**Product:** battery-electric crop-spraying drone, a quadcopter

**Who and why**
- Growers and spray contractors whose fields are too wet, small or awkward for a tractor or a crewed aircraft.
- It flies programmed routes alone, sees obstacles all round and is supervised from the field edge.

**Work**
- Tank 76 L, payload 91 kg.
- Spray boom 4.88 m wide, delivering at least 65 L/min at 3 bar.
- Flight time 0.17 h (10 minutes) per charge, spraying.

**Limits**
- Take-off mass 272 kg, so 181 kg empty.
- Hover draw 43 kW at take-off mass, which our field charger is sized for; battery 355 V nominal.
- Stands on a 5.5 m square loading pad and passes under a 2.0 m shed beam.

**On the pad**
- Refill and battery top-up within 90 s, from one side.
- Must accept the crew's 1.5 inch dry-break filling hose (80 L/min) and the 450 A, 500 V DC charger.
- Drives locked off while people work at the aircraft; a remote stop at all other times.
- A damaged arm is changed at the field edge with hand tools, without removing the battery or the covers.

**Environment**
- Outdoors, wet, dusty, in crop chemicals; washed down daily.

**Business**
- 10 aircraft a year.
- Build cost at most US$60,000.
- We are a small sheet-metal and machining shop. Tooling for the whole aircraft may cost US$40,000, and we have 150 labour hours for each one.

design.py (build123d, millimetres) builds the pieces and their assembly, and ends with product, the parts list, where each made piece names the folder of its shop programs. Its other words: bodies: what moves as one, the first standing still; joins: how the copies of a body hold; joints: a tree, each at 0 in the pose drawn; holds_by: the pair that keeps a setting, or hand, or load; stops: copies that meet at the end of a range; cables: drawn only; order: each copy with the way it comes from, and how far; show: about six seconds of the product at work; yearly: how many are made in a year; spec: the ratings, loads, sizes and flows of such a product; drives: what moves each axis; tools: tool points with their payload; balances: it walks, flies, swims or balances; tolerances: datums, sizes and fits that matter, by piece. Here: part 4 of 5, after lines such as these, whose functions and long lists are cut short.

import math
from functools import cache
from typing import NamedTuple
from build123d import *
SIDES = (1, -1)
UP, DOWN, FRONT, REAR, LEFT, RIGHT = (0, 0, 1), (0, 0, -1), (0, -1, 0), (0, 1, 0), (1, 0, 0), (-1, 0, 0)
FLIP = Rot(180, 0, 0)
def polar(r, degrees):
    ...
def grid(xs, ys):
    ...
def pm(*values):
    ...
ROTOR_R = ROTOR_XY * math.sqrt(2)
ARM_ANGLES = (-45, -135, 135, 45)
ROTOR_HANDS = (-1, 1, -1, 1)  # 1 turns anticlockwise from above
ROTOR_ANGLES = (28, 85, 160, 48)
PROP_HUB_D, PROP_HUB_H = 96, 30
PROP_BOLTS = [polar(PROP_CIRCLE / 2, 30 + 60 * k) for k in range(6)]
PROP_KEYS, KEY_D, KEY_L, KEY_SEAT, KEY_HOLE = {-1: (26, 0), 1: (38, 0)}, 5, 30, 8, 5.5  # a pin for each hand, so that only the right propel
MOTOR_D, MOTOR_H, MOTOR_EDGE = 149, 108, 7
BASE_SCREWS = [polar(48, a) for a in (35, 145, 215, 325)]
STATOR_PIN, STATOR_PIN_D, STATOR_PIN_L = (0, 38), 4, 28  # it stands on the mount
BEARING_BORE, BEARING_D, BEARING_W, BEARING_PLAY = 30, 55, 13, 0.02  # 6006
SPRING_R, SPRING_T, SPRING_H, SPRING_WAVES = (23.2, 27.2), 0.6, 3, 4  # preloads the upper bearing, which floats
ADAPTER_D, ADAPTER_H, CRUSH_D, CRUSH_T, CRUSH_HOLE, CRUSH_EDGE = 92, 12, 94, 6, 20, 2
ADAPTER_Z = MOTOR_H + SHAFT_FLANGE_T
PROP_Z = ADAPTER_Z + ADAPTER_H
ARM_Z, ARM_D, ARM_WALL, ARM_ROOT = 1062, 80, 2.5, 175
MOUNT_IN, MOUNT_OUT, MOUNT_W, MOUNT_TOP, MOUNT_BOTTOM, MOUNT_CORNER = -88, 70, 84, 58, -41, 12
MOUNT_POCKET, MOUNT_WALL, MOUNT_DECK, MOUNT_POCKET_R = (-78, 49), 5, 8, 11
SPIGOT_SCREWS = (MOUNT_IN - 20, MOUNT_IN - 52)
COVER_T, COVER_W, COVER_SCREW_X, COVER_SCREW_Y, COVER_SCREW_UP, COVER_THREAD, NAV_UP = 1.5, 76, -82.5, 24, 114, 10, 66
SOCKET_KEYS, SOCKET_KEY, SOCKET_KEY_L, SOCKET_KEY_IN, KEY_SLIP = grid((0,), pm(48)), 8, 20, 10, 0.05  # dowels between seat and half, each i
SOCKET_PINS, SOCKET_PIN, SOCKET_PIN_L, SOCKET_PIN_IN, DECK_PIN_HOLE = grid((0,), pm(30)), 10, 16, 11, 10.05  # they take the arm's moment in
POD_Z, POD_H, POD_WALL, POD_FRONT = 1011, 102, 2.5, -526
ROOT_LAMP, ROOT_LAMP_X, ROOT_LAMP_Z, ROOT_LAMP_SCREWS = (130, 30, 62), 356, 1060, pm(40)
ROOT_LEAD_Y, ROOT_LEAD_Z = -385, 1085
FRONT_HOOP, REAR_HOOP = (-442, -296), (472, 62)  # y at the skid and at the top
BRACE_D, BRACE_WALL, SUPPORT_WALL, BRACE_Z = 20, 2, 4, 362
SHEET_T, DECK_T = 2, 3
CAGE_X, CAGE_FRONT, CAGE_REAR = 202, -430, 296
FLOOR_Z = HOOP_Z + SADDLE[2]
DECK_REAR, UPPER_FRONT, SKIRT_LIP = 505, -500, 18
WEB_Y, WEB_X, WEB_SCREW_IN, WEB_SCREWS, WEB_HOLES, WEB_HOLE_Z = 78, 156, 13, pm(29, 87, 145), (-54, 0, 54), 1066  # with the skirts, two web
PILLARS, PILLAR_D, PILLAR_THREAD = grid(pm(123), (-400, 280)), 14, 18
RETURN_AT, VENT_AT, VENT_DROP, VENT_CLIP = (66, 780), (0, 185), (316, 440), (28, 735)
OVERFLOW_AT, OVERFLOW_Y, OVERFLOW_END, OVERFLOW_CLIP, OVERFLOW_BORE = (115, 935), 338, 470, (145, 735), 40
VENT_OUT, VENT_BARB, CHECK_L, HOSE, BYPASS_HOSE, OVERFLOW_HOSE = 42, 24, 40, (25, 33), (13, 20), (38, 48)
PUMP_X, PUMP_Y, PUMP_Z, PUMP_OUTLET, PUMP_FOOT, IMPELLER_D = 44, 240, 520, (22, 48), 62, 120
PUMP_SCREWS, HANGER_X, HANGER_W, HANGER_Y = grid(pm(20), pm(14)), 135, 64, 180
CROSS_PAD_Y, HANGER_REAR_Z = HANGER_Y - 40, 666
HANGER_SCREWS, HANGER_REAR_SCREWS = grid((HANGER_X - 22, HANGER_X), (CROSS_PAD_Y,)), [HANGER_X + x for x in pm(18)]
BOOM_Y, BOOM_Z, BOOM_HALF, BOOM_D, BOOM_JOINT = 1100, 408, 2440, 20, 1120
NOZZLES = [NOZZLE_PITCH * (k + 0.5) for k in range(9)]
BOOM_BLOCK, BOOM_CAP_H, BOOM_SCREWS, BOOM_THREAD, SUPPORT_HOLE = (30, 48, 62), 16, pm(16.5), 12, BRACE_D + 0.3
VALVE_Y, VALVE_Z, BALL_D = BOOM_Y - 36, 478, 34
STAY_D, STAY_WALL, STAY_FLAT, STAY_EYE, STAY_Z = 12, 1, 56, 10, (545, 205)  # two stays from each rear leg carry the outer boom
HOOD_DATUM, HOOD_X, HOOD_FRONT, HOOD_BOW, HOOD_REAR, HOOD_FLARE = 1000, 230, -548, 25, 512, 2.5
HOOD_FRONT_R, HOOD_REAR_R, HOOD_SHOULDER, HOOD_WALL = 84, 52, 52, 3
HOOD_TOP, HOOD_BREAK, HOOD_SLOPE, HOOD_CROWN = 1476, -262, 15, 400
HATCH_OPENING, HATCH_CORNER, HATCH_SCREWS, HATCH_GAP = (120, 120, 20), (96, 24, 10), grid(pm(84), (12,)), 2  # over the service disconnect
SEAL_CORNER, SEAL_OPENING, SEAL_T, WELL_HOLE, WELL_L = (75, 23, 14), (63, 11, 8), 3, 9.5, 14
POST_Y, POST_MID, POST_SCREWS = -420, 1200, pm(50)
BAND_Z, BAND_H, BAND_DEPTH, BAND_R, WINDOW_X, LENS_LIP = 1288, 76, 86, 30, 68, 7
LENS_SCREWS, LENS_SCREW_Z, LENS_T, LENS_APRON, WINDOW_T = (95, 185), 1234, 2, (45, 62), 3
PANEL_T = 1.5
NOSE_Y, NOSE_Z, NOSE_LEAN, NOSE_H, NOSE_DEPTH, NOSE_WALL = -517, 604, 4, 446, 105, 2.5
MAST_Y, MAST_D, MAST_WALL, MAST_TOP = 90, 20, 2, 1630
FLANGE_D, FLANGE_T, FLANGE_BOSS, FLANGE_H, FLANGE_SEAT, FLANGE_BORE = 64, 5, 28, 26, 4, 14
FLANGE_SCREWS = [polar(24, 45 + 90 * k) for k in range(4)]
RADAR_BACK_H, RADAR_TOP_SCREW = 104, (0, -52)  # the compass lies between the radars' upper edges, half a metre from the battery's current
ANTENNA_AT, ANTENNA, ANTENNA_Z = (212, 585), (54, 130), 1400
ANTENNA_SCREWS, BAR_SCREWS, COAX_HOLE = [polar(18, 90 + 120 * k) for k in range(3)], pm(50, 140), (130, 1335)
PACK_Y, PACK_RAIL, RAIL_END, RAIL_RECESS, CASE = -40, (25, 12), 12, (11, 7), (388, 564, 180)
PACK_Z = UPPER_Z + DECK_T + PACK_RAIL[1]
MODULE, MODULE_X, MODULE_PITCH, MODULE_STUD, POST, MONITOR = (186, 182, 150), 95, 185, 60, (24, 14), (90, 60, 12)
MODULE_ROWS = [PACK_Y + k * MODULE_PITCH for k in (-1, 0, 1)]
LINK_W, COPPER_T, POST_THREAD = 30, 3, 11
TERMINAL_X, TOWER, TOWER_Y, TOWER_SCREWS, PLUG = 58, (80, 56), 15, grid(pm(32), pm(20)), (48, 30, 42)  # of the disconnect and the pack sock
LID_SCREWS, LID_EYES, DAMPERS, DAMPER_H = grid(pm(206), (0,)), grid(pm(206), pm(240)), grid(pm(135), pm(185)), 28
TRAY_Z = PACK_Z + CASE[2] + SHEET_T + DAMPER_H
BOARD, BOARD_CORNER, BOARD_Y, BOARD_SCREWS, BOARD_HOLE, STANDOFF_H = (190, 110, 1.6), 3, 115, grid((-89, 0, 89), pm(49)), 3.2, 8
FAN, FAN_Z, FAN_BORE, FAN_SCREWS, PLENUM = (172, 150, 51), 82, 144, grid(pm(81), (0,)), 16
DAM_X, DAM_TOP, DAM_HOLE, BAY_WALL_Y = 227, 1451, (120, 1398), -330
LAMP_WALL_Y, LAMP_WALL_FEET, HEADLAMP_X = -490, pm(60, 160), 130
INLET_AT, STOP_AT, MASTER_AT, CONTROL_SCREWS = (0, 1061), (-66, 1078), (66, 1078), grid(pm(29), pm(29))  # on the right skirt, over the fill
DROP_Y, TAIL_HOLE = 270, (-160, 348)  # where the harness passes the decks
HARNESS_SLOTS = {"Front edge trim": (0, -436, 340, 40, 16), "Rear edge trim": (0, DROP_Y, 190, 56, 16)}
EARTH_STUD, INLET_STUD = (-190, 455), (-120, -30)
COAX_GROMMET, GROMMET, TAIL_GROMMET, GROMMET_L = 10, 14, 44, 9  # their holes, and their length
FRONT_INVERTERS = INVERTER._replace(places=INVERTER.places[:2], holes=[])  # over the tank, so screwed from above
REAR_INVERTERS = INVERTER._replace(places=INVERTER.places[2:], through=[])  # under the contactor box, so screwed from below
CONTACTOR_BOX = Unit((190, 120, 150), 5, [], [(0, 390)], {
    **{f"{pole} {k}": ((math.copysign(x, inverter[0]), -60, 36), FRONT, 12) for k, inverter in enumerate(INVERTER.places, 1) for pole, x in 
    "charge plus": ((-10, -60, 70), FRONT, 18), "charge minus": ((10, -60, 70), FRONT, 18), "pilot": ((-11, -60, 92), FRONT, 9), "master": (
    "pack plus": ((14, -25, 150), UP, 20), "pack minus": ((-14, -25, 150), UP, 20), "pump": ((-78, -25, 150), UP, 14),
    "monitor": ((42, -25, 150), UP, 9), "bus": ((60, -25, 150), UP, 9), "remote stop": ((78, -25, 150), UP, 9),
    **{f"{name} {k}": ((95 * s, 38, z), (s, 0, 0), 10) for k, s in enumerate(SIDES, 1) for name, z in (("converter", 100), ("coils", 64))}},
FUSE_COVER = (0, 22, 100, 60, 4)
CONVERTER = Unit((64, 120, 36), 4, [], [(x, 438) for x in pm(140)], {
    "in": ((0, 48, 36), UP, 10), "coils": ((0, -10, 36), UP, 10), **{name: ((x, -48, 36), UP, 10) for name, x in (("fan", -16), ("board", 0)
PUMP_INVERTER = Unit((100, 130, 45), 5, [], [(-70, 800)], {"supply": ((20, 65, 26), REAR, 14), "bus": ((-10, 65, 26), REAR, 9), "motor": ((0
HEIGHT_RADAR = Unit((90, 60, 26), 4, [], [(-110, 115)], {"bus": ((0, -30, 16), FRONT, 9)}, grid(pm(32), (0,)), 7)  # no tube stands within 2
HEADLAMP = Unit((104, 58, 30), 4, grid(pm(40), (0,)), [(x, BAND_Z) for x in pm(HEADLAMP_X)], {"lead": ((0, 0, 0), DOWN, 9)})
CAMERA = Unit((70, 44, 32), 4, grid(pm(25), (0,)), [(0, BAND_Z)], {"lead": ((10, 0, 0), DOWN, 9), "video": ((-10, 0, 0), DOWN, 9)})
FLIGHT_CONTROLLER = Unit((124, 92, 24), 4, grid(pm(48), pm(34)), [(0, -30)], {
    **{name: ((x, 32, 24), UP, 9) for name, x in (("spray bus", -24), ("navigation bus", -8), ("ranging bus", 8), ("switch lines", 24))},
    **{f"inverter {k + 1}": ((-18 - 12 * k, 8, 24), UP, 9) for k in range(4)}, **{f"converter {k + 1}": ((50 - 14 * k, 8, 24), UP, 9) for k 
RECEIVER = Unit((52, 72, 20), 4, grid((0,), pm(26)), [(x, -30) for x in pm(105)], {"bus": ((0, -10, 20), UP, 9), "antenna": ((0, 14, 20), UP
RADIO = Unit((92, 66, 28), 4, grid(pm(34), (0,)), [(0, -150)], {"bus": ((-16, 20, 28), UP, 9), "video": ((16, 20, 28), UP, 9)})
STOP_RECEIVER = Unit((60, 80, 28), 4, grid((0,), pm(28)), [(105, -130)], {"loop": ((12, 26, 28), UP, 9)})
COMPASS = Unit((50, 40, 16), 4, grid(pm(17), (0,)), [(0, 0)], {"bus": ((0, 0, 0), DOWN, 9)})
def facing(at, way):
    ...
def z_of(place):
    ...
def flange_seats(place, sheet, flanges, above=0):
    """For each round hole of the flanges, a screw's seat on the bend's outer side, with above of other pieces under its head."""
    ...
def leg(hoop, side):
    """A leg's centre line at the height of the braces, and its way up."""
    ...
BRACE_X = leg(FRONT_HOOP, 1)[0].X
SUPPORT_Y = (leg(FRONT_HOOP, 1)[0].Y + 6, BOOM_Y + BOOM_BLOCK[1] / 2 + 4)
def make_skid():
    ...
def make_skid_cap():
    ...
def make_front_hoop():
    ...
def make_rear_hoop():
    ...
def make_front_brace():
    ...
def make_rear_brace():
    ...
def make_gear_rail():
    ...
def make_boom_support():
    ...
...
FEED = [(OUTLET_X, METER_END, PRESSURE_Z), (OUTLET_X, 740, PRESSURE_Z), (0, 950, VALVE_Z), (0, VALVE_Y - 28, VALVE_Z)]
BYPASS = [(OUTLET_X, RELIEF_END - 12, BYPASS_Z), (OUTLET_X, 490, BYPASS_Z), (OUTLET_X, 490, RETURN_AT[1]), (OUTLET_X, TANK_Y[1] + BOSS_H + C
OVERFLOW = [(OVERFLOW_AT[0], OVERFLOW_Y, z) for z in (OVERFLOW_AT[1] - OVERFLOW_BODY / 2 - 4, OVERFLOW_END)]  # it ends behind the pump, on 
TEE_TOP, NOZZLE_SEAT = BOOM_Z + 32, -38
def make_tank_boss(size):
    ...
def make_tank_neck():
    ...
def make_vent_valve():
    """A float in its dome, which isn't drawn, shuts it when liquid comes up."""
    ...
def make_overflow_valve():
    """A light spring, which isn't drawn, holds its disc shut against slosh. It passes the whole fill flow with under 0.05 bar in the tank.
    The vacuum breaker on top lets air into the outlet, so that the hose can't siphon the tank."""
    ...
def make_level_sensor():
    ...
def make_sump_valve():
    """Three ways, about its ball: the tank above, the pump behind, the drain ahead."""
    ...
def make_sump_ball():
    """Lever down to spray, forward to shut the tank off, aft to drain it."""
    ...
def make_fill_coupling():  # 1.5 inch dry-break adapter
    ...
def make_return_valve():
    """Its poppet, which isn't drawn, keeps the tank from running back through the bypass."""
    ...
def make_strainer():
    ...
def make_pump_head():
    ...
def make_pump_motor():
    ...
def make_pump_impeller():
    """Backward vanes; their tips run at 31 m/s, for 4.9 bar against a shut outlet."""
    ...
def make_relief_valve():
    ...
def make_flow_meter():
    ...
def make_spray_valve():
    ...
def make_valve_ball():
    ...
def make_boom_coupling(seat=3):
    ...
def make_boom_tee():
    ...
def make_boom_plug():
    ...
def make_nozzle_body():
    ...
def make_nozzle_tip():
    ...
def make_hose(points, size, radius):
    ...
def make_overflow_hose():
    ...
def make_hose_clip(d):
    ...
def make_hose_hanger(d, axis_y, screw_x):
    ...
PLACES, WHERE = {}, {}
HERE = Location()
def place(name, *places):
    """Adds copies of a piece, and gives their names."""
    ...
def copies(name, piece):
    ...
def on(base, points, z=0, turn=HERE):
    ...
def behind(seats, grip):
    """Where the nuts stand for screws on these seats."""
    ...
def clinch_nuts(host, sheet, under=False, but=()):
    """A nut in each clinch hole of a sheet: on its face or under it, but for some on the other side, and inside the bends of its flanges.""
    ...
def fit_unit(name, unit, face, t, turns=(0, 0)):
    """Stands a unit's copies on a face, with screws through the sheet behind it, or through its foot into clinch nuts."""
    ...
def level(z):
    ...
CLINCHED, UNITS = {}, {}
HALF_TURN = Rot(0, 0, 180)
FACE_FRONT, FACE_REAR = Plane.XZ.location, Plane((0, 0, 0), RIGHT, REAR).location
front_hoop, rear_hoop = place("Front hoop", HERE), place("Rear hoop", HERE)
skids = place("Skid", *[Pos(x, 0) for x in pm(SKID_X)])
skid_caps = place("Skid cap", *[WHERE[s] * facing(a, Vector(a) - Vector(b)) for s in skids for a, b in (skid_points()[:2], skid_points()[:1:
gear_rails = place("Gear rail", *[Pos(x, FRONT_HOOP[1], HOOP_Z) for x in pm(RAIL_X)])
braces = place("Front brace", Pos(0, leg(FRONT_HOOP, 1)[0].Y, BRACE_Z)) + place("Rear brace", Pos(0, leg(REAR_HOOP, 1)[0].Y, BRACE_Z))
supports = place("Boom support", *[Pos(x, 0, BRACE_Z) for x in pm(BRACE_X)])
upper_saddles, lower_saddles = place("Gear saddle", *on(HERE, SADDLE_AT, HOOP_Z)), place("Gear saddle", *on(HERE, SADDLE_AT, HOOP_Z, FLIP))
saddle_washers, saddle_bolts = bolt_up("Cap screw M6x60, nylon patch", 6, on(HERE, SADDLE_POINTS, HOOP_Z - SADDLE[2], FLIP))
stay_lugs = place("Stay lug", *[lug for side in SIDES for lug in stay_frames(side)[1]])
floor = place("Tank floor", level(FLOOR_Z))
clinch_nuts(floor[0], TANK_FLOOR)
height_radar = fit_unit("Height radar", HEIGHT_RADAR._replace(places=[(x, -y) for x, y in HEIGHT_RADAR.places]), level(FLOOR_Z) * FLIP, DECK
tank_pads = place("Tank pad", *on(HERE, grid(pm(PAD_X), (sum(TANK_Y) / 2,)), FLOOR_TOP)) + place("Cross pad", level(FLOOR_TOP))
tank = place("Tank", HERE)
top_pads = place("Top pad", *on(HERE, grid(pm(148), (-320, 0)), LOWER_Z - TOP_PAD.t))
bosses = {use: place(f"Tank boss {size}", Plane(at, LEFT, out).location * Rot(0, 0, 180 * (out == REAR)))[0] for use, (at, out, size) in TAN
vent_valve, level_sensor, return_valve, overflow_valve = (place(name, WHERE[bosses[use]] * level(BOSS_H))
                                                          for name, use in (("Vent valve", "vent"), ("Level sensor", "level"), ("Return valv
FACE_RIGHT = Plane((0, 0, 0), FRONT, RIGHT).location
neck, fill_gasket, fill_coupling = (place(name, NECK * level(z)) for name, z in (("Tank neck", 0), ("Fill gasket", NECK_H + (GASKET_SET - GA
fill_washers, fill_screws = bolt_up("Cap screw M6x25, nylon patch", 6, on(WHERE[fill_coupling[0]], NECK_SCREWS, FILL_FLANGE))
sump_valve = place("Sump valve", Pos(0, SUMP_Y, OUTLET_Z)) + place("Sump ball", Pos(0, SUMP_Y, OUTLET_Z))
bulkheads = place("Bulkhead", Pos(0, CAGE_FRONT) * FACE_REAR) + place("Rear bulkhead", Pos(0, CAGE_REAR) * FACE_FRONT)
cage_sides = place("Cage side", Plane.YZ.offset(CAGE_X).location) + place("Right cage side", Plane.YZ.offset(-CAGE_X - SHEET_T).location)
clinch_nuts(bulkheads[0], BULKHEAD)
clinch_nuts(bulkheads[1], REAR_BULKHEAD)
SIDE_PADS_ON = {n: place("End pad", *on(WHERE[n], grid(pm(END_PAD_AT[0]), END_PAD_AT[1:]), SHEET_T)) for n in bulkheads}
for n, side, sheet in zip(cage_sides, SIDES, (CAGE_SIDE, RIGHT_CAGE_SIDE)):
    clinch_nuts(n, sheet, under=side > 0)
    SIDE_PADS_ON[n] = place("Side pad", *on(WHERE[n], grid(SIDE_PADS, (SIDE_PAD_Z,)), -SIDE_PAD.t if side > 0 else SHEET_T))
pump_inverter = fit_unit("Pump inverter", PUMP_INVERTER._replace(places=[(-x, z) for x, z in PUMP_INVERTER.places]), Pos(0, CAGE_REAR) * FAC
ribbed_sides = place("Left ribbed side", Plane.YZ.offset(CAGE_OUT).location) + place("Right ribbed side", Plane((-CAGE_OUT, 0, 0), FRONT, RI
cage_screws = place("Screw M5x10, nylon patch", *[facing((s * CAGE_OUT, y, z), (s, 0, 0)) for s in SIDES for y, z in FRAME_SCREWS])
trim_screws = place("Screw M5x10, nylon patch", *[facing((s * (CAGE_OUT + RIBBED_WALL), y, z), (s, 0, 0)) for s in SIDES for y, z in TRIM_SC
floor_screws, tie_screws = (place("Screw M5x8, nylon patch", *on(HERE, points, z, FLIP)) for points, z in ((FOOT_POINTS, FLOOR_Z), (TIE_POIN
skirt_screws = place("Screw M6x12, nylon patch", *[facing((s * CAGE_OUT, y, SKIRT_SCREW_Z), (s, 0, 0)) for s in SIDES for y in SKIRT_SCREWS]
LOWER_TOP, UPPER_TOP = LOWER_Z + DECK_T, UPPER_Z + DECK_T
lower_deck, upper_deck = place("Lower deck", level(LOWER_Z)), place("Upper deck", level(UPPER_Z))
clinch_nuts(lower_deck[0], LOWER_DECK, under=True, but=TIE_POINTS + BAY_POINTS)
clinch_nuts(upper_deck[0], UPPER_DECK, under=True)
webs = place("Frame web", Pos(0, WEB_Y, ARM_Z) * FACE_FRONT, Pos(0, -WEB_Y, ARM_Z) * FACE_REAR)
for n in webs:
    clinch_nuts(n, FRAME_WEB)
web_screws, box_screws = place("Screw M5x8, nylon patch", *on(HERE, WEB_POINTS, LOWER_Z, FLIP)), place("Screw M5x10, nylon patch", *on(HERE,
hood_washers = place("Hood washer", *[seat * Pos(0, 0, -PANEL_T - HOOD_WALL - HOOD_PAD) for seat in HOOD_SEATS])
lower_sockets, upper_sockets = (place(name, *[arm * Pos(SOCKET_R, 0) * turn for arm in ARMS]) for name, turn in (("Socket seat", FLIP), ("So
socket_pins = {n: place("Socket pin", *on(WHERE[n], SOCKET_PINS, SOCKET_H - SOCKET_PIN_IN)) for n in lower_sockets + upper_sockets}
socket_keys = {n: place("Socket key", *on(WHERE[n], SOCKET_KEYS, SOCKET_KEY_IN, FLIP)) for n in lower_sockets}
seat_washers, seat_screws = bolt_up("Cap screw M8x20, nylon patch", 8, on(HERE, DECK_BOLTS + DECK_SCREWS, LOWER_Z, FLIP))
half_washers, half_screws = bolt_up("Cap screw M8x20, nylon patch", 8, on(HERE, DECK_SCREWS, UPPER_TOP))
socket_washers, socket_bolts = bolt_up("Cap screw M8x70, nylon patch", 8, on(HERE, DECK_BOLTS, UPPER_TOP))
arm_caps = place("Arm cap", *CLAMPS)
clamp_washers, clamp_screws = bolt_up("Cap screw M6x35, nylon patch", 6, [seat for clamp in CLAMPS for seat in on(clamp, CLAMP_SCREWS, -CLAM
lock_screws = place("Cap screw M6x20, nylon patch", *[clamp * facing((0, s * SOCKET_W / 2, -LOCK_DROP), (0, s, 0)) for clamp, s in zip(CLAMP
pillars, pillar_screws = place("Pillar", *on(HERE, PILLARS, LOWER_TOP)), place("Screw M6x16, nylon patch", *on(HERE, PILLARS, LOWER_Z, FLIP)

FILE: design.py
inverters = fit_unit("Inverter", FRONT_INVERTERS, level(LOWER_TOP), DECK_T, (180, 180)) + fit_unit("Inverter", REAR_INVERTERS, level(LOWER_TOP), DECK_T)
bay_cover = place("Bay cover", Pos(0, DECK_REAR + SHEET_T) * FACE_FRONT)
bay_mat, bay_wall = (place(name, Pos(0, y, z) * FACE_FRONT) for name, y, z in (("Bay mat", DECK_REAR, 0), ("Bay wall", BAY_WALL_Y, LOWER_TOP)))
bay_screws = place("Screw M5x8, nylon patch", *flange_seats(WHERE[bay_cover[0]], BAY_COVER, BAY_COVER.flanges))
contactor_box = fit_unit("Contactor box", CONTACTOR_BOX, level(UPPER_TOP), DECK_T)
converters = fit_unit("Converter", CONVERTER, level(UPPER_TOP), DECK_T)
lamp_wall = place("Lamp wall", Pos(0, LAMP_WALL_Y) * FACE_REAR)
headlamps = fit_unit("Headlamp", HEADLAMP, Pos(0, LAMP_WALL_Y) * FACE_FRONT, SHEET_T)
camera = fit_unit("Camera", CAMERA, Pos(0, LAMP_WALL_Y) * FACE_FRONT, SHEET_T)
inlet, stop_button, master_switch = (place(name, Pos(x, *at) * FACE_RIGHT) for name, x, at in (("Charge inlet", -CAGE_X, INLET_AT), ("Stop button", -CAGE_X, STOP_AT), ("Master switch", DECK_T - CAGE_X, MASTER_AT)))
control_screws = place("Screw M4x10, nylon patch", *on(WHERE[inlet[0]], CONTROL_SCREWS, -DECK_T, FLIP))
control_nuts = place("Stop button nut", *behind([WHERE[stop_button[0]]], DECK_T), WHERE[master_switch[0]] * level(DECK_T))
bracket_screws = place("Screw M5x8, nylon patch", *on(HERE, BRACKET_FEET, UPPER_TOP + SHEET_T))
earth_screw, inlet_screw = (place("Screw M6x12, nylon patch", Pos(*at, z)) for at, z in ((EARTH_STUD, UPPER_TOP), (INLET_STUD, LOWER_TOP)))

# Arms, motors and propellers
MOUNTS = [arm * Pos(ROTOR_R, 0) for arm in ARMS]
MOTORS = [mount * level(MOUNT_TOP) for mount in MOUNTS]
ROTORS = [Pos(motor.position) * Rot(0, 0, a) for motor, a in zip(MOTORS, ROTOR_ANGLES)]
arms, mounts = place("Arm", *ARMS), place("Motor mount", *MOUNTS)
spigot_screws = [place("Screw M5x8, nylon patch", *[m * facing((x, s * ARM_D / 2, 0), (0, s, 0)) for x, s in grid(SPIGOT_SCREWS, SIDES)]) for m in MOUNTS]
covers = place("Mount cover", *[m * level(MOUNT_BOTTOM - COVER_T) for m in MOUNTS])
cover_screws = [place("Screw M4x10, nylon patch", *[m * hole * level(-COVER_T) * FLIP for hole in COVER_HOLES]) for m in MOUNTS]
NAV_SEATS = [m * SLOPE * Pos(NAV_UP, 0, -COVER_T) * FLIP for m in MOUNTS]
nav_lamps = [place("Red lamp" if seat.position.X > 0 else "Green lamp", seat)[0] for seat in NAV_SEATS]
nav_nuts = place("Lamp nut", *behind(NAV_SEATS, COVER_T))
pods = place("Left lamp pod", HERE) + place("Right lamp pod", HERE)
root_lamps = place("Root lamp", *on(HERE, grid(pm(ROOT_LAMP_X), (POD_FRONT + ROOT_LAMP[1] / 2,)), ROOT_LAMP_Z))
root_screws = [place("Screw M4x10, nylon patch", *on(WHERE[n], grid(ROOT_LAMP_SCREWS, (0,)), -ROOT_LAMP[2] / 2 - 4, FLIP)) for n in root_lamps]
bases, stators = place("Motor base", *MOTORS), place("Stator", *MOTORS)
stator_pins = place("Stator pin", *[m * Pos(*STATOR_PIN) for m in MOTORS])
motor_screws = [place("Cap screw M8x20, nylon patch", *on(m, BASE_SCREWS, -MOUNT_DECK, FLIP)) for m in MOTORS]
liners = [place("Bearing liner", m * level(LINER_Z[0]), m * level(LINER_Z[1]) * FLIP) for m in MOTORS]
wave_springs = place("Wave spring", *[m * level(UPPER_SEAT - SPRING_H - 0.1) for m in MOTORS])
outer_rings, inner_rings = ([place(name, m * level(UPPER_SEAT), m) for m in MOTORS] for name in ("Bearing outer ring", "Bearing inner ring"))
bells, magnets, shafts, locknuts = (place(name, *ROTORS) for name in ("Rotor bell", "Magnet ring", "Rotor shaft", "Shaft locknut"))
spacers, adapters, crush_plates = (place(name, *[r * level(z) for r in ROTORS]) for name, z in (("Bearing spacer", BEARING_W), ("Propeller adapter", ADAPTER_Z), ("Crush plate", PROP_Z + PROP_HUB_H)))
propellers = [place("Propeller CCW" if hand > 0 else "Propeller CW", r * level(PROP_Z))[0] for r, hand in zip(ROTORS, ROTOR_HANDS)]
prop_bolts = [place("Propeller bolt, nylon patch", *on(r, PROP_BOLTS, PROP_Z + PROP_HUB_H + CRUSH_T)) for r in ROTORS]
key_pins = place("Key pin", *[r * Pos(*PROP_KEYS[hand], MOTOR_H - KEY_SEAT) for r, hand in zip(ROTORS, ROTOR_HANDS)])

# Battery and avionics
LID_Z, BOARD_Z, FAN_Y, PACK = PACK_Z + CASE[2], TRAY_Z + STANDOFF_H, PACK_Y - CASE[1] / 2 - PLENUM, Pos(0, PACK_Y)
case, lid, tray = (place(name, PACK * level(z)) for name, z in (("Battery case", PACK_Z), ("Battery lid", LID_Z), ("Avionics tray", TRAY_Z)))
clinch_nuts(case[0], BATTERY_CASE)
rails = place("Battery rail", *on(HERE, grid(pm(PILLARS[0][0]), (PACK_Y,)), UPPER_TOP))
rail_screws = place("Cap screw M6x30, nylon patch", *on(HERE, PILLARS, PACK_Z))
modules = place("Battery module", *[Pos(s * MODULE_X, y, PACK_Z + SHEET_T) * Rot(0, 0, 90 - 90 * s) for s, y in grid(SIDES, MODULE_ROWS)])
module_screws = place("Cap screw M6x16, nylon patch", *[seat for n in modules for seat in on(WHERE[n], MODULE_FEET, RAIL_RECESS[1] - PACK_RAIL[1] - SHEET_T, FLIP)])
fans = place("Fan", *[Pos(x, FAN_Y, PACK_Z + FAN_Z) * FACE_FRONT for x in pm(MODULE_X)])
fan_screws = place("Screw M4x10, nylon patch", *[seat for n in fans for seat in on(WHERE[n], FAN_SCREWS, -SHEET_T, FLIP)])
air_dam = place("Air dam", Pos(0, PACK_Y + LID_ENDS[1] - 2 * SHEET_T) * FACE_FRONT)
dam_cheeks = place("Dam cheek", *[WHERE[air_dam[0]] * turn for turn in (level(AIR_DAM.t), level(2 * AIR_DAM.t) * Rot(0, 180, 0))])
terminal_mat, terminal_seal = place("Terminal mat", PACK * level(MODULE_TOP)), place("Terminal seal", PACK * level(LID_Z + 1.5 - TERMINAL_SEAL.t))  # mat and seal share the squeeze
lid_liners = place("Lid liner", *on(PACK, grid(pm(80), (0,)), LID_Z - LID_LINER.t))
towers = place("Service disconnect", PACK * Pos(0, -END_POST, MODULE_TOP)) + place("Pack socket", PACK * Pos(0, END_POST, MODULE_TOP) * HALF_TURN)
tower_screws = place("Screw M4x10, nylon patch", *[seat for y in TOWERS for seat in on(PACK * Pos(0, y), TOWER_SCREWS, LID_Z + SHEET_T)])
links = place("Module link", *on(PACK, grid(pm(MODULE_X), pm(MODULE_PITCH / 2)), POST_Z)) + place("End link", *on(PACK, grid(pm((MODULE_X + TERMINAL_X) / 2), pm(END_POST)), POST_Z, Rot(0, 0, 90)))
post_screws = place("Screw M8x12, nylon patch", *on(PACK, grid(pm(MODULE_X), MODULE_SCREWS) + grid(pm(TERMINAL_X), pm(END_POST)), POST_Z + COPPER_T))
lid_screws, lifting_eyes = place("Screw M5x8, nylon patch", *on(PACK, LID_SCREWS, LID_Z + SHEET_T)), place("Lifting eye", *on(PACK, LID_EYES, LID_Z + SHEET_T))
dampers = place("Damper", *on(PACK, DAMPERS, LID_Z + SHEET_T))
damper_screws, tray_screws = place("Screw M4x10, nylon patch", *on(PACK, DAMPERS, LID_Z, FLIP)), place("Screw M4x10, nylon patch", *on(PACK, DAMPERS, TRAY_Z + SHEET_T))
BOARD_AT = PACK * Pos(0, BOARD_Y)
board, standoffs = place("Signal board", BOARD_AT * level(BOARD_Z)), place("Standoff", *on(BOARD_AT, BOARD_SCREWS, TRAY_Z))
board_screws = place("Cap screw M3x6, nylon patch", *on(BOARD_AT, BOARD_SCREWS, BOARD_Z + BOARD[2]))
controller, receivers, radio, stop_receiver = (fit_unit(name, unit, PACK * level(TRAY_Z + SHEET_T), SHEET_T)
                                               for name, unit in (("Flight controller", FLIGHT_CONTROLLER), ("Satellite receiver", RECEIVER), ("Radio", RADIO), ("Stop receiver", STOP_RECEIVER)))

# Covers and mast
nose, filter_mat = place("Nose", NOSE.location), place("Filter mat", NOSE.offset(NOSE_WALL).location)
nose_screws = place("Screw M5x10, nylon patch", *NOSE_SEATS)
hood = place("Hood", HERE)
hatch, hatch_seal = place("Hatch", CROWN * level(HATCH_GAP)), place("Hatch seal", CROWN * level(HATCH_GAP - SEAL_T))
well_nuts, thumb_screws = place("Well nut", *WELL_SEATS), place("Thumb screw", *[seat * level(HATCH_GAP + HATCH.t) for seat in WELL_SEATS])
WINDOW = Plane((0, WINDOW_Y, BAND_Z), RIGHT, (0, *polar(1, HOOD_FLARE))).location * level(WINDOW_R) * Rot(0, WINDOW_ARC / 2, 0) * level(-WINDOW_R)
panes = place("Left headlamp lens", HERE) + place("Right headlamp lens", HERE) + place("Camera window", WINDOW)
LENS_NUTS = behind(LENS_SEATS, HOOD_WALL + LENS_T + 0.1)
lens_screws, lens_washers, lens_nuts = place("Screw M4x12", *LENS_SEATS), place("Washer M4", *LENS_NUTS), place("Lock nut M4", *[seat * level(WASHERS[4][2]) for seat in LENS_NUTS])
hood_posts = place("Hood post", *[hood_side(s, HOOD_WALL).location * Pos(s * POST_Y, POST_MID) * Rot(0, 180, 0) for s in SIDES])
hood_post_screws = place("Screw M5x10, nylon patch", *POST_SEATS)
for n in hood_posts:
    clinch_nuts(n, HOOD_POST)
RIGHT_WALL = hood_side(-1).location * Rot(0, 180, 0)
panels = place("Side panel", hood_side(1).location, RIGHT_WALL * level(-PANEL_T))
vent_mats = place("Vent mat", hood_side(1, VENT_MAT.t).location, RIGHT_WALL)
panel_screws, panel_washers = place("Screw M5x16, nylon patch", *PANEL_SEATS), place("Washer M5", *behind(PANEL_SEATS, PANEL_T + HOOD_WALL))
panel_nuts = place("Lock nut M5", *behind(PANEL_SEATS, PANEL_T + HOOD_WALL + WASHERS[5][2]))
hood_screws = place("Screw M5x16, nylon patch", *HOOD_SEATS)
antenna_bar = place("Antenna bar", level(ANTENNA_Z))

bar_screws, bar_washers = place("Screw M5x16, nylon patch", *BAR_SEATS), place("Washer M5", *behind(BAR_SEATS, DECK_T + HOOD_WALL))
bar_nuts = place("Lock nut M5", *behind(BAR_SEATS, DECK_T + HOOD_WALL + WASHERS[5][2]))
antennas = place("Antenna", *on(HERE, grid(pm(ANTENNA_AT[0]), ANTENNA_AT[1:]), ANTENNA_Z + DECK_T))
antenna_screws = place("Screw M4x10, nylon patch", *[seat for n in antennas for seat in on(WHERE[n], ANTENNA_SCREWS, -DECK_T, FLIP)])
MAST_FOOT, MAST_HEAD = Pos(0, MAST_Y, HOOD_TOP), Pos(0, MAST_Y, MAST_TOP)
mast_flanges, mast = place("Mast flange", MAST_FOOT, MAST_HEAD * FLIP), place("Mast", MAST_FOOT * level(FLANGE_SEAT))
mast_ring, radar_plate = place("Mast ring", MAST_FOOT * level(-HOOD_WALL - DECK_T)), place("Radar plate", MAST_HEAD)
clinch_nuts(mast_ring[0], MAST_RING, under=True)
clinch_nuts(radar_plate[0], RADAR_PLATE)
foot_screws, head_screws = place("Screw M4x16, nylon patch", *on(MAST_FOOT, FLANGE_SCREWS, FLANGE_T)), place("Screw M4x12, nylon patch", *on(MAST_HEAD, FLANGE_SCREWS, -FLANGE_T, FLIP))
radars = place("Radar", *[MAST_HEAD * level(DECK_T) * Rot(0, 0, 90 * k) for k in range(4)])
radar_screws = place("Screw M4x10, nylon patch", *on(MAST_HEAD, RADAR_POINTS, 0, FLIP))
COMPASS_SEAT = MAST_HEAD * level(DECK_T + RADAR_BACK_H)
compass_plate, compass_screws = place("Compass plate", COMPASS_SEAT), place("Screw M4x10, nylon patch", *on(COMPASS_SEAT, COMPASS_POINTS, SHEET_T))
compass = fit_unit("Compass", COMPASS, COMPASS_SEAT * level(SHEET_T), SHEET_T)

# Pump and boom
pump = place("Pump head", HERE) + place("Pump motor", HERE) + place("Pump impeller", HERE)
hanger = place("Pump hanger", level(PUMP_Z + PUMP_FOOT))
pump_screws = place("Screw M6x12, nylon patch", *on(Pos(HANGER_X, PUMP_Y), PUMP_SCREWS, PUMP_Z + PUMP_FOOT + DECK_T))
hanger_screws = place("Screw M5x10, nylon patch", *on(HERE, HANGER_SCREWS, FLOOR_Z - DECK_T, FLIP), *[facing((x, CAGE_REAR + DECK_T, HANGER_REAR_Z), REAR) for x in HANGER_REAR_SCREWS])
strainer, relief_valve, flow_meter = place("Strainer", HERE), place("Relief valve", HERE), place("Flow meter", HERE)
hoses = place("Suction hose", HERE) + place("Feed hose", HERE) + place("Bypass hose", HERE) + place("Vent hose", HERE) + place("Overflow hose", Pos(*OVERFLOW[1]))
hose_clips = [place(name, *[facing(Vector(a) + (Vector(b) - Vector(a)).normalized() * BARB / 2, Vector(b) - Vector(a)) * HALF_TURN for a, b in (path[:2], path[:1:-1])[:ends]])
              for name, path, ends in (("Hose clip", SUCTION, 2), ("Hose clip", FEED, 2), ("Small hose clip", BYPASS, 2), ("Hose clip", VENT, 1), ("Large hose clip", OVERFLOW, 1))]
valve = place("Spray valve", HERE) + place("Valve ball", Pos(0, VALVE_Y, VALVE_Z))
hose_hangers = {hoses[3]: place("Hose hanger", Pos(0, VENT_DROP[0], VENT_CLIP[1])), hoses[4]: place("Overflow hanger", Pos(OVERFLOW_AT[0], OVERFLOW_Y, OVERFLOW_CLIP[1]))}
hose_hanger_screws = place("Screw M5x8, nylon patch", *[facing((x, CAGE_REAR + 2, z), REAR) for x, z in (VENT_CLIP, OVERFLOW_CLIP)])
BOOM = Pos(0, BOOM_Y, BOOM_Z)
WINGS = (BOOM, BOOM * HALF_TURN)
tee, inner_booms, outer_booms = place("Boom tee", BOOM), place("Inner boom", *WINGS), place("Outer boom", *WINGS)
couplings, plugs = (place(name, *[wing * Pos(x, 0) for wing in WINGS]) for name, x in (("Boom coupling", BOOM_JOINT), ("Boom plug", OUTER_BOOM[1])))
nozzles = [place("Nozzle body", *[BOOM * Pos(s * x, 0) for x in NOZZLES]) for s in SIDES]
nozzle_tips = place("Nozzle tip", *[WHERE[n] * level(NOZZLE_SEAT) for wing in nozzles for n in wing])
boom_blocks, boom_caps = (place(name, *on(BOOM, grid(pm(BRACE_X), (0,)))) for name in ("Boom block", "Boom cap"))
boom_screws = place("Cap screw M5x25, nylon patch", *on(BOOM, grid(pm(BRACE_X), BOOM_SCREWS), BOOM_CAP_H))
CROSS_SEATS = [facing((s * (BRACE_X + BOOM_BLOCK[0] / 2), BOOM_Y, BRACE_Z), (s, 0, 0)) for s in SIDES]
cross_bolts, cross_nuts = place("Cap screw M5x40", *CROSS_SEATS), place("Lock nut M5", *behind(CROSS_SEATS, BOOM_BLOCK[0]))
support_plugs = place("Tube plug", *[facing((x, SUPPORT_Y[1], BRACE_Z), REAR) for x in pm(BRACE_X)])
STAY_CLAMPS = [stay_frames(side)[2] for side in SIDES]
stay_caps = [place("Boom cap", clamp, clamp * FLIP) for clamp in STAY_CLAMPS]
stay_ears = place("Stay ear", *[clamp * level(BOOM_CAP_H) for clamp in STAY_CLAMPS])
EAR_SEATS = [seat for clamp in STAY_CLAMPS for seat in on(clamp, grid((0,), BOOM_SCREWS), BOOM_CAP_H + DECK_T)]
ear_screws, ear_nuts = place("Cap screw M5x45", *EAR_SEATS), place("Lock nut M5", *behind(EAR_SEATS, 2 * BOOM_CAP_H + DECK_T))
stays, stay_screws, stay_nuts = [], [], []
for side, (k, name) in grid(SIDES, list(enumerate(("Upper stay", "Lower stay")))):
    (inner, outer), out = stay_eyes(side, k), stay_frames(side)[0] * SIDES[k]
    stays += place(name, Plane(inner, outer - inner, out).location)
    for eye, flats in ((inner, 1), (outer, 2))[:1 + k]:  # one screw takes both stays at the ear
        seat = facing(eye + out * STAY_WALL, out)
        stay_screws += place("Screw M6x16", seat)
        stay_nuts += place("Lock nut M6", *behind([seat], DECK_T + 2 * STAY_WALL * flats))

# Grommets, by the piece that takes them
GROMMETS = {host: [place(f"{'Sealing grommet' if host in hood + radar_plate else 'Grommet'} {d}", facing(at, way))[0] for at, way, d in seats] for host, seats in {
    lower_deck[0]: [((*TAIL_HOLE, LOWER_TOP), UP, TAIL_GROMMET), *[((s * CAGE_X, ROOT_LEAD_Y, ROOT_LEAD_Z), (s, 0, 0), GROMMET) for s in SIDES]],
    upper_deck[0]: [((*TAIL_HOLE, UPPER_TOP), UP, TAIL_GROMMET)],
    **{n: [((x, s * WEB_Y, WEB_HOLE_Z), (0, s, 0), TAIL_GROMMET) for x in WEB_HOLES if x or s > 0] for n, s in zip(webs, SIDES)},
    hood[0]: [(at.position, z_of(at), d) for at, d in HOOD_HOLES if d == COAX_GROMMET],
    mast_ring[0]: [(WHERE[mast_ring[0]].position, DOWN, FLANGE_BORE)],
    radar_plate[0]: [((0, MAST_Y, MAST_TOP + DECK_T), UP, FLANGE_BORE)],
}.items()}
GROMMETS[upper_deck[0]] += [place(name, Pos(*slot[:2], UPPER_TOP))[0] for name, slot in HARNESS_SLOTS.items()]

if __name__ == "__main__":
    assembly = Compound(children=[
        *copies("Front hoop", make_front_hoop()),  # Front hoop
        *copies("Rear hoop", make_rear_hoop()),  # Rear hoop
        *copies("Skid", make_skid()),  # Skid
        *copies("Skid cap", make_skid_cap()),  # Skid cap
        *copies("Gear rail", make_gear_rail()),  # Gear rail
        *copies("Front brace", make_front_brace()),  # Front brace
        *copies("Rear brace", make_rear_brace()),  # Rear brace
        *copies("Boom support", make_boom_support()),  # Boom support
        *copies("Gear saddle", make_gear_saddle()),  # Gear saddle
        *copies("Stay lug", make_stay_lug()),  # Stay lug
        *copies("Tank floor", make_tank_floor()),  # Tank floor
        *copies("Tank pad", make_tank_pad()),  # Tank pad
        *copies("Cross pad", make_cross_pad()),  # Cross pad
        *copies("Tank", make_tank()),  # Tank
        *copies("Fill gasket", make_fill_gasket()),  # Fill gasket
        *copies("Top pad", make_top_pad()),  # Top pad
        *copies("Bulkhead", make_bulkhead()),  # Bulkhead
        *copies("Rear bulkhead", make_rear_bulkhead()),  # Rear bulkhead
        *copies("Cage side", make_cage_side()),  # Cage side
        *copies("Right cage side", make_right_cage_side()),  # Right cage side
        *copies("Side pad", make_side_pad()),  # Side pad
        *copies("End pad", make_end_pad()),  # End pad
        *copies("Left ribbed side", make_left_ribbed_side()),  # Left ribbed side
        *copies("Right ribbed side", make_right_ribbed_side()),  # Right ribbed side
        *copies("Lower deck", make_lower_deck()),  # Lower deck
        *copies("Upper deck", make_upper_deck()),  # Upper deck
        *copies("Frame web", make_frame_web()),  # Frame web
        *copies("Hood washer", make_hood_washer()),  # Hood washer
        *copies("Socket half", make_socket_half()),  # Socket half
        *copies("Socket seat", make_socket_seat()),  # Socket seat
        *copies("Arm cap", make_arm_cap()),  # Arm cap
        *copies("Pillar", make_pillar()),  # Pillar
        *copies("Bay cover", make_bay_cover()),  # Bay cover
        *copies("Bay mat", make_bay_mat()),  # Bay mat
        *copies("Bay wall", make_bay_wall()),  # Bay wall
        *copies("Lamp wall", make_lamp_wall()),  # Lamp wall
        *copies("Arm", make_arm()),  # Arm
        *copies("Motor mount", make_motor_mount()),  # Motor mount
        *copies("Mount cover", make_mount_cover()),  # Mount cover
        *copies("Left lamp pod", make_left_lamp_pod()),  # Left lamp pod
        *copies("Right lamp pod", make_right_lamp_pod()),  # Right lamp pod
        *copies("Motor base", make_motor_base()),  # Motor base
        *copies("Bearing liner", make_bearing_liner()),  # Bearing liner
        *copies("Rotor bell", make_rotor_bell()),  # Rotor bell
        *copies("Rotor shaft", make_rotor_shaft()),  # Rotor shaft
        *copies("Bearing spacer", make_bearing_spacer()),  # Bearing spacer
        *copies("Propeller adapter", make_propeller_adapter()),  # Propeller adapter
        *copies("Crush plate", make_crush_plate()),  # Crush plate
        *copies("Battery case", make_battery_case()),  # Battery case
        *copies("Battery lid", make_battery_lid()),  # Battery lid
        *copies("Avionics tray", make_avionics_tray()),  # Avionics tray
        *copies("Battery rail", make_battery_rail()),  # Battery rail
        *copies("Module link", make_module_link()),  # Module link
        *copies("End link", make_end_link()),  # End link
        *copies("Terminal mat", make_terminal_mat()),  # Terminal mat
        *copies("Terminal seal", make_terminal_seal()),  # Terminal seal
        *copies("Lid liner", make_lid_liner()),  # Lid liner
        *copies("Air dam", make_air_dam()),  # Air dam
        *copies("Dam cheek", make_dam_cheek()),  # Dam cheek
        *copies("Signal board", make_signal_board()),  # Signal board
        *copies("Nose", make_nose()),  # Nose
        *copies("Filter mat", make_filter_mat()),  # Filter mat
        *copies("Hood", make_hood()),  # Hood
        *copies("Hood post", make_hood_post()),  # Hood post
        *copies("Hatch", make_hatch()),  # Hatch
        *copies("Hatch seal", make_hatch_seal()),  # Hatch seal
        *copies("Left headlamp lens", make_left_headlamp_lens()),  # Left headlamp lens
        *copies("Right headlamp lens", make_right_headlamp_lens()),  # Right headlamp lens
        *copies("Camera window", make_camera_window()),  # Camera window
        *copies("Side panel", make_side_panel()),  # Side panel
        *copies("Vent mat", make_vent_mat()),  # Vent mat
        *copies("Antenna bar", make_antenna_bar()),  # Antenna bar
        *copies("Mast flange", make_mast_flange()),  # Mast flange
        *copies("Mast", make_mast()),  # Mast
        *copies("Mast ring", make_mast_ring()),  # Mast ring
        *copies("Radar plate", make_radar_plate()),  # Radar plate
        *copies("Compass plate", make_compass_plate()),  # Compass plate
        *copies("Pump hanger", make_pump_hanger()),  # Pump hanger
        *copies("Inner boom", make_inner_boom()),  # Inner boom
        *copies("Outer boom", make_outer_boom()),  # Outer boom
        *copies("Boom block", make_boom_block()),  # Boom block
        *copies("Boom cap", make_boom_cap()),  # Boom cap
        *copies("Stay ear", make_stay_ear()),  # Stay ear
        *copies("Upper stay", make_upper_stay()),  # Upper stay
        *copies("Lower stay", make_lower_stay()),  # Lower stay
        *copies("Height radar", unit_box(HEIGHT_RADAR)),  # Height radar
        *copies("Fill coupling", make_fill_coupling()),  # Fill coupling
        *copies("Tank neck", make_tank_neck()),  # Tank neck
        *copies("Return valve", make_return_valve()),  # Return valve
        *copies("Overflow valve", make_overflow_valve()),  # Overflow valve
        *copies("Tank boss G1/2", make_tank_boss("G1/2")),  # Tank boss G1/2
        *copies("Tank boss G1", make_tank_boss("G1")),  # Tank boss G1
        *copies("Tank boss G1 1/2", make_tank_boss("G1 1/2")),  # Tank boss G1 1/2
        *copies("Vent valve", make_vent_valve()),  # Vent valve
        *copies("Level sensor", make_level_sensor()),  # Level sensor
        *copies("Sump valve", make_sump_valve()),  # Sump valve
        *copies("Sump ball", make_sump_ball()),  # Sump ball
        *copies("Pump inverter", unit_box(PUMP_INVERTER, fins=12)),  # Pump inverter
        *copies("Inverter", make_inverter()),  # Inverter
        *copies("Fan", make_fan()),  # Fan

        *copies("Contactor box", unit_box(CONTACTOR_BOX, lens=FUSE_COVER)),  # Contactor box
        *copies("Converter", unit_box(CONVERTER)),  # Converter
        *copies("Headlamp", unit_box(HEADLAMP, lens=(0, 0, 90, 46, 10))),  # Headlamp
        *copies("Camera", unit_box(CAMERA, lens=(0, 0, 26))),  # Camera
        *copies("Service disconnect", lid_unit(handle=True)),  # Service disconnect
        *copies("Pack socket", lid_unit(handle=False)),  # Pack socket
        *copies("Charge inlet", make_charge_inlet()),  # Charge inlet
        *copies("Stop button", make_stop_button()),  # Stop button
        *copies("Master switch", make_master_switch()),  # Master switch
        *copies("Stop button nut", ring(22, 30, 0, 6)),  # Stop button nut
        *copies("Red lamp", make_navigation_lamp()),  # Red lamp
        *copies("Green lamp", make_navigation_lamp()),  # Green lamp
        *copies("Root lamp", make_root_lamp()),  # Root lamp
        *copies("Stator", make_stator()),  # Stator
        *copies("Bearing outer ring", make_outer_ring()),  # Bearing outer ring
        *copies("Bearing inner ring", make_inner_ring()),  # Bearing inner ring
        *copies("Wave spring", make_wave_spring()),  # Wave spring
        *copies("Magnet ring", make_magnet_ring()),  # Magnet ring
        *copies("Shaft locknut", make_shaft_locknut()),  # Shaft locknut
        *copies("Propeller CW", propeller(-1)),  # Propeller CW
        *copies("Propeller CCW", propeller(1)),  # Propeller CCW
        *copies("Battery module", make_battery_module()),  # Battery module
        *copies("Lifting eye", make_lifting_eye()),  # Lifting eye
        *copies("Damper", bobbin(14, DAMPER_H, 4, 9)),  # Damper
        *copies("Flight controller", unit_box(FLIGHT_CONTROLLER)),  # Flight controller
        *copies("Satellite receiver", unit_box(RECEIVER)),  # Satellite receiver
        *copies("Radio", unit_box(RADIO)),  # Radio
        *copies("Stop receiver", unit_box(STOP_RECEIVER)),  # Stop receiver
        *copies("Antenna", make_antenna()),  # Antenna
        *copies("Radar", make_radar()),  # Radar
        *copies("Compass", unit_box(COMPASS)),  # Compass
        *copies("Pump head", make_pump_head()),  # Pump head
        *copies("Pump motor", make_pump_motor()),  # Pump motor
        *copies("Pump impeller", make_pump_impeller()),  # Pump impeller
        *copies("Strainer", make_strainer()),  # Strainer
        *copies("Relief valve", make_relief_valve()),  # Relief valve
        *copies("Flow meter", make_flow_meter()),  # Flow meter
        *copies("Suction hose", make_hose(SUCTION, HOSE, 150)),  # Suction hose
        *copies("Feed hose", make_hose(FEED, HOSE, 150)),  # Feed hose
        *copies("Bypass hose", make_hose(BYPASS, BYPASS_HOSE, 60)),  # Bypass hose
        *copies("Vent hose", make_hose(VENT, HOSE, 75)),  # Vent hose
        *copies("Overflow hose", make_overflow_hose()),  # Overflow hose
        *copies("Hose clip", make_hose_clip(HOSE[1])),  # Hose clip
        *copies("Small hose clip", make_hose_clip(BYPASS_HOSE[1])),  # Small hose clip
        *copies("Large hose clip", make_hose_clip(OVERFLOW_HOSE[1])),  # Large hose clip
        *copies("Hose hanger", make_hose_hanger(HOSE[1], VENT_DROP[0], VENT_CLIP[0])),  # Hose hanger
        *copies("Overflow hanger", make_hose_hanger(OVERFLOW_HOSE[1], OVERFLOW_Y, OVERFLOW_CLIP[0] - OVERFLOW_AT[0])),  # Overflow hanger
        *copies("Spray valve", make_spray_valve()),  # Spray valve
        *copies("Valve ball", make_valve_ball()),  # Valve ball
        *copies("Boom tee", make_boom_tee()),  # Boom tee
        *copies("Boom coupling", make_boom_coupling()),  # Boom coupling
        *copies("Boom plug", make_boom_plug()),  # Boom plug
        *copies("Nozzle body", make_nozzle_body()),  # Nozzle body
        *copies("Nozzle tip", make_nozzle_tip()),  # Nozzle tip
        *copies("Tube plug", bush(0, BRACE_D - 2 * SUPPORT_WALL + 0.6, 12, BRACE_D, 3)),  # Tube plug
        *copies("Grommet 14", grommet(GROMMET)),  # Grommet 14
        *copies("Grommet 44", grommet(TAIL_GROMMET)),  # Grommet 44
        *copies("Sealing grommet 10", grommet(COAX_GROMMET, 3.5)),  # Sealing grommet 10
        *copies("Sealing grommet 14", grommet(GROMMET, 4)),  # Sealing grommet 14
        *copies("Front edge trim", edge_trim("Front edge trim")),  # Front edge trim
        *copies("Rear edge trim", edge_trim("Rear edge trim")),  # Rear edge trim
        *copies("Well nut", bush(5, WELL_HOLE + 0.4, WELL_L, 13, HATCH_GAP)),  # Well nut
        *copies("Thumb screw", make_thumb_screw()),  # Thumb screw
        *copies("Cap screw M3x6, nylon patch", cap_screw(3, 6)),  # Cap screw M3x6, nylon patch
        *copies("Cap screw M5x25, nylon patch", cap_screw(5, 25)),  # Cap screw M5x25, nylon patch
        *copies("Cap screw M5x40", cap_screw(5, 40)),  # Cap screw M5x40
        *copies("Cap screw M5x45", cap_screw(5, 45)),  # Cap screw M5x45
        *copies("Cap screw M6x16, nylon patch", cap_screw(6, 16)),  # Cap screw M6x16, nylon patch
        *copies("Cap screw M6x20, nylon patch", cap_screw(6, 20)),  # Cap screw M6x20, nylon patch
        *copies("Cap screw M6x25, nylon patch", cap_screw(6, 25)),  # Cap screw M6x25, nylon patch
        *copies("Cap screw M6x30, nylon patch", cap_screw(6, 30)),  # Cap screw M6x30, nylon patch
        *copies("Cap screw M6x35, nylon patch", cap_screw(6, 35)),  # Cap screw M6x35, nylon patch
        *copies("Cap screw M6x60, nylon patch", cap_screw(6, 60)),  # Cap screw M6x60, nylon patch
        *copies("Cap screw M8x20, nylon patch", cap_screw(8, 20)),  # Cap screw M8x20, nylon patch
        *copies("Cap screw M8x70, nylon patch", cap_screw(8, 70)),  # Cap screw M8x70, nylon patch
        *copies("Clinch nut M4", clinch_nut(4)),  # Clinch nut M4
        *copies("Clinch nut M5", clinch_nut(5)),  # Clinch nut M5
        *copies("Clinch nut M6", clinch_nut(6)),  # Clinch nut M6
        *copies("Lamp nut", nut(12, 18, 6)),  # Lamp nut
        *copies("Lock nut M4", lock_nut(4)),  # Lock nut M4
        *copies("Lock nut M5", lock_nut(5)),  # Lock nut M5
        *copies("Lock nut M6", lock_nut(6)),  # Lock nut M6
        *copies("Propeller bolt, nylon patch", button_screw(8, 65)),  # Propeller bolt, nylon patch
        *copies("Screw M4x10, nylon patch", button_screw(4, 10)),  # Screw M4x10, nylon patch
        *copies("Screw M4x12", button_screw(4, 12)),  # Screw M4x12
        *copies("Screw M4x12, nylon patch", button_screw(4, 12)),  # Screw M4x12, nylon patch
        *copies("Screw M4x16, nylon patch", button_screw(4, 16)),  # Screw M4x16, nylon patch
        *copies("Screw M5x10, nylon patch", button_screw(5, 10)),  # Screw M5x10, nylon patch
        *copies("Screw M5x16, nylon patch", button_screw(5, 16)),  # Screw M5x16, nylon patch
        *copies("Screw M5x8, nylon patch", button_screw(5, 8)),  # Screw M5x8, nylon patch
        *copies("Screw M6x12, nylon patch", button_screw(6, 12)),  # Screw M6x12, nylon patch
        *copies("Screw M6x16, nylon patch", button_screw(6, 16)),  # Screw M6x16, nylon patch
        *copies("Screw M6x16", button_screw(6, 16)),  # Screw M6x16
        *copies("Screw M8x12, nylon patch", button_screw(8, 12)),  # Screw M8x12, nylon patch
        *copies("Socket pin", dowel(SOCKET_PIN, SOCKET_PIN_L)),  # Socket pin
        *copies("Socket key", dowel(SOCKET_KEY, SOCKET_KEY_L)),  # Socket key
        *copies("Key pin", dowel(KEY_D, KEY_L)),  # Key pin
        *copies("Standoff", ring(3, 4.2, 0, STANDOFF_H)),  # Standoff
        *copies("Stator pin", dowel(STATOR_PIN_D, STATOR_PIN_L)),  # Stator pin
        *copies("Washer M4", washer(4)),  # Washer M4
        *copies("Washer M5", washer(5)),  # Washer M5
        *copies("Washer M6", washer(6)),  # Washer M6
        *copies("Washer M8", washer(8)),  # Washer M8
    ])


# ---- Order of assembly


def rounded(way):
    return tuple(round(v, 5) + 0 for v in way)


def put(names, way=UP, travel=60):
    return [{"put": list(names), "from": list(rounded(way)), "travel": travel}]


def put_in(names, travel=30):
    """Each along its own axis; those that share a way go in together."""
    ways = {}
    for n in names:
        ways.setdefault(rounded(z_of(WHERE[n])), []).append(n)
    return [step for way, together in ways.items() for step in put(together, way, travel)]


def put_by(names, *path):
    return [{"put": list(names), "path": [list(move) for move in path]}]


def outward(name, distance):
    return rounded(Plane(WHERE[name]).x_dir * distance)


def group(name, first, *steps):
    return [{"group": name, "steps": [{"put": list(first)}, *[s for several in steps for s in several]]}]


def clinched(host):
    return put_in(CLINCHED[host], 10)


def grommets(host):
    return put_in(GROMMETS[host], 14)


def units_on(*names):
    return put_in(names, 80) + put_in([s for n in names for s in UNITS[n][1]], 70)


def arm_order(k):
    n, out = k + 1, Vector(*polar(1, ARM_ANGLES[k]))
    pod = group(f"pod {n}", [pods[k]], put([root_lamps[k]], FRONT), put_in(root_screws[k])) + put([f"@pod {n}"], out, 1100) if k < len(pods) else []
    return [
        *group(f"rotor {n}", [bells[k]], put([shafts[k]], UP, 130), put([key_pins[k]]), put([magnets[k]], DOWN, 90), put([outer_rings[k][0], inner_rings[k][0]], DOWN, 110), put([spacers[k]], DOWN, 100)),
        *group(f"motor {n}", [bases[k]], put_in(liners[k]), put([wave_springs[k]]), put([stator_pins[k]]), put([stators[k]], UP, 90), put([f"@rotor {n}"], UP, 120),
               put([outer_rings[k][1], inner_rings[k][1]], DOWN), put([locknuts[k]], DOWN)),
        *group(f"cover {n}", [covers[k]], put_in([nav_lamps[k]]), put_in([nav_nuts[k]])),
        *pod,
        *group(f"tip {n}", [mounts[k]], put([f"@motor {n}"]), put_in(motor_screws[k], 100), put([f"@cover {n}"], DOWN), put_in(cover_screws[k])),
        *put([f"@tip {n}"], out, 90), *put_in(spigot_screws[k]),
    ]


def wing_order(k):  # the nozzle bodies are drawn closed and slid on; they open on a hinge, and a spigot with an O-ring enters the boom's hole
    out, inner = (SIDES[k], 0, 0), sum(x < BOOM_JOINT for x in NOZZLES)
    return [*put([inner_booms[k]], out), *put(nozzles[k][:inner], out, 1050), *put([couplings[k]], out), *put([outer_booms[k]], out), *put(nozzles[k][inner:], out, 1250), *put([plugs[k]], out)]


def stay_order(k):
    up = leg(REAR_HOOP, SIDES[k])[1]
    return [*put_in(stay_caps[k]), *put_in([stay_ears[k]]), *put([stays[2 * k + 1]], up), *put([stays[2 * k]], up)]


def clips_on(k):
    return [step for n in hose_clips[k] for step in put([n], -z_of(WHERE[n]), 40)]


ORDER = [
    {"put": front_hoop}, *put(gear_rails, REAR), *put(rear_hoop, REAR), *put(skids, DOWN),
    *[step for n, hoop in zip(braces, (FRONT_HOOP, REAR_HOOP)) for step in put([n], -(leg(hoop, 1)[1] + leg(hoop, -1)[1]).normalized(), 120)],
    *put(supports, REAR, 760), *[step for n in stay_lugs for step in put([n], Plane(WHERE[n]).y_dir)], *put_in(skid_caps), *put(upper_saddles),
    *group("floor", floor, clinched(floor[0]), units_on(*height_radar)),
    *put(["@floor"]), *put(lower_saddles, DOWN), *put_in(saddle_washers), *put_in(saddle_bolts, 70), *put(tank_pads),
    *group("tank", tank, put_in([*bosses.values(), *neck]), put_in(vent_valve + level_sensor), put(sump_valve, DOWN)),
    *put(["@tank"], UP, 240),
    *group("front bulkhead", bulkheads[:1], clinched(bulkheads[0]), put_in(SIDE_PADS_ON[bulkheads[0]])), *put(["@front bulkhead"], FRONT),
    *group("rear bulkhead", bulkheads[1:], clinched(bulkheads[1]), put_in(SIDE_PADS_ON[bulkheads[1]]), units_on(*pump_inverter)), *put(["@rear bulkhead"], REAR, 110),
    *[step for n, s in zip(cage_sides, SIDES) for step in group(n.lower(), [n], clinched(n), put(SIDE_PADS_ON[n], (-s, 0, 0))) + put([f"@{n.lower()}"], (s, 0, 0))],
    *put_in(cage_screws + floor_screws), *put_in(ribbed_sides), *put_in(trim_screws),
    *put_in(return_valve + overflow_valve), *put_in(fill_gasket), *put_in(fill_coupling), *put_in(fill_washers), *put_in(fill_screws),
    *group("pump", pump, put(strainer, RIGHT), put(relief_valve, REAR), put(flow_meter, REAR), put(hanger), put_in(pump_screws), put(["@hose 1"], FRONT)),
    *put_by(["@pump"], (0, 40, 0), (0, 0, -32), (0, 450, 0)), *put_in(hanger_screws), *put(["@hose 4"], REAR), *put(["@hose 5"], DOWN, 40), *put_in(hose_hanger_screws),
    *put(["@hose 2"], REAR), *put(["@hose 3"], REAR),
    *group("lamp wall", lamp_wall, units_on(*headlamps, *camera)),

    *group("upper deck", upper_deck, clinched(upper_deck[0]), grommets(upper_deck[0]), put_in(hood_washers), put(["@lamp wall"]), put_in(bracket_screws + earth_screw), units_on(*contactor_box, *converters)),
    *[step for n, pins in socket_pins.items() for step in group(n.lower(), [n], put_in(pins + socket_keys.get(n, [])))],
    *[step for n in webs for step in group(n.lower(), [n], clinched(n), grommets(n))],
    *group("frame", lower_deck, clinched(lower_deck[0]), grommets(lower_deck[0]), put(top_pads, DOWN), put_in(inlet + stop_button, 50), put(master_switch, LEFT, 40), put_in(control_screws + inlet_screw, 100), put_in(control_nuts, 40),
           units_on(*inverters), put(bay_wall, UP, 110), put(pillars), put_in(pillar_screws), *[put_by([f"@{n.lower()}"], (0, 0, 8), outward(n, 220)) for n in lower_sockets],
           put([f"@{n.lower()}" for n in webs], UP, 110), put_in(seat_washers), put_in(seat_screws + web_screws)),
    *put(["@frame"], UP, 80), *put_in(skirt_screws), *put_by(tie_screws[::2], (0, 0, -20), (0, -160, 0)), *put_by(tie_screws[1::2], (0, 0, -20), (0, 260, 0)),
    *put([f"@{n.lower()}" for n in upper_sockets]), *put(["@upper deck"]), *put_in(socket_washers + half_washers), *put_in(socket_bolts + half_screws + box_screws, 80),
    *[step for cap, arm in zip(arm_caps, arms) for step in put([arm], outward(arm, 1), 220) + put_by([cap], outward(arm, 60), (0, 0, 60))], *put_in(lock_screws),
    *[step for k, arm in enumerate(arms) for names in (clamp_washers, clamp_screws) for step in put_by(names[4 * k:4 * k + 4], (0, 0, -40), outward(arm, 160))],
    *group("bay cover", bay_cover, put_in(bay_mat)), *put(["@bay cover"], REAR), *put_in(bay_screws),
    *[step for k in range(4) for step in arm_order(k)],
    *group("avionics", tray, put(standoffs, DOWN, 20), put(board), put_in(board_screws), units_on(*controller, *receivers, *radio, *stop_receiver)),
    *group("battery lid", lid, put(lid_liners, DOWN), put(dampers), put_in(damper_screws), put(["@avionics"]), put_in(tray_screws)),
    *group("battery", case, clinched(case[0]), put_in(fans), put_in(fan_screws), put(modules, UP, 200), put(rails, DOWN), put_in(module_screws), put(terminal_mat), put(terminal_seal), put(towers),
           put(links), put_in(post_screws), put(["@battery lid"], UP, 90), put_in(tower_screws + lid_screws + lifting_eyes), put_in(air_dam, 50)),
    *put(["@battery"], UP, 250), *put_in(rail_screws, 40),
    *group("boom", tee, put(valve), wing_order(0), wing_order(1), put(nozzle_tips, DOWN), put(boom_blocks, DOWN), put(boom_caps), put_in(boom_screws)),
    *put(["@boom"], REAR, 80), *put_in(cross_bolts, 50), *put_in(cross_nuts, 14), *put_in(support_plugs),
    *stay_order(0), *stay_order(1), *put_in(ear_screws + stay_screws, 50), *put_in(ear_nuts + stay_nuts, 14),
    *group("nose", nose, put_in(filter_mat, 120)), *put(["@nose"], FRONT, 130), *put_in(nose_screws),
    *group("compass", compass_plate, units_on(*compass)),
    *group("radar head", radar_plate, clinched(radar_plate[0]), grommets(radar_plate[0]), put(radars), put_in(radar_screws), put(["@compass"]), put_in(compass_screws)),
    *group("mast ring", mast_ring, clinched(mast_ring[0]), grommets(mast_ring[0])),
    *group("antennas", antenna_bar, put(antennas), put_in(antenna_screws)),
    *[step for n, m, s in zip(panels, vent_mats, SIDES) for step in group(f"panel {n[-1]}", [n], put([m], -hood_side(s).z_dir))],
    *[step for n in hood_posts for step in group(n.lower(), [n], clinched(n))],
    *group("hood", hood, *[put_by([n], (-10 * s, 0, 0), (-20 * s, 90, 0), (0, 0, -300)) for n, s in zip(panes, SIDES)], put_by(panes[2:], (0, 60, 0), (0, 0, -300)),
           put_in(lens_screws), put_in(lens_washers), put_in(lens_nuts), *[put([f"@{n.lower()}"], z_of(WHERE[n])) for n in hood_posts], put_in(hood_post_screws),
           grommets(hood[0]), put_in(well_nuts, 20), *[put_by([n], (-60 * s, 0, 0), (0, 0, -400)) for n, s in zip(dam_cheeks, SIDES)], put(["@panel 1"], LEFT), put(["@panel 2"], RIGHT), put_in(panel_screws), put_in(panel_washers), put_in(panel_nuts), put(["@antennas"], REAR), put_in(bar_screws), put_in(bar_washers), put_in(bar_nuts),
           put(["@mast ring"], DOWN, 430), put(mast_flanges[:1]), put_in(foot_screws), put(mast), put(mast_flanges[1:]), put(["@radar head"]), put_in(head_screws)),
    *put(["@hood"], UP, 340), *put_in(hood_screws), *group("hatch", hatch, put(hatch_seal, DOWN)), *put(["@hatch"]), *put_in(thumb_screws),
    *put(adapters), *put(propellers), *put(crush_plates), *put_in(sum(prop_bolts, []), 80),
]
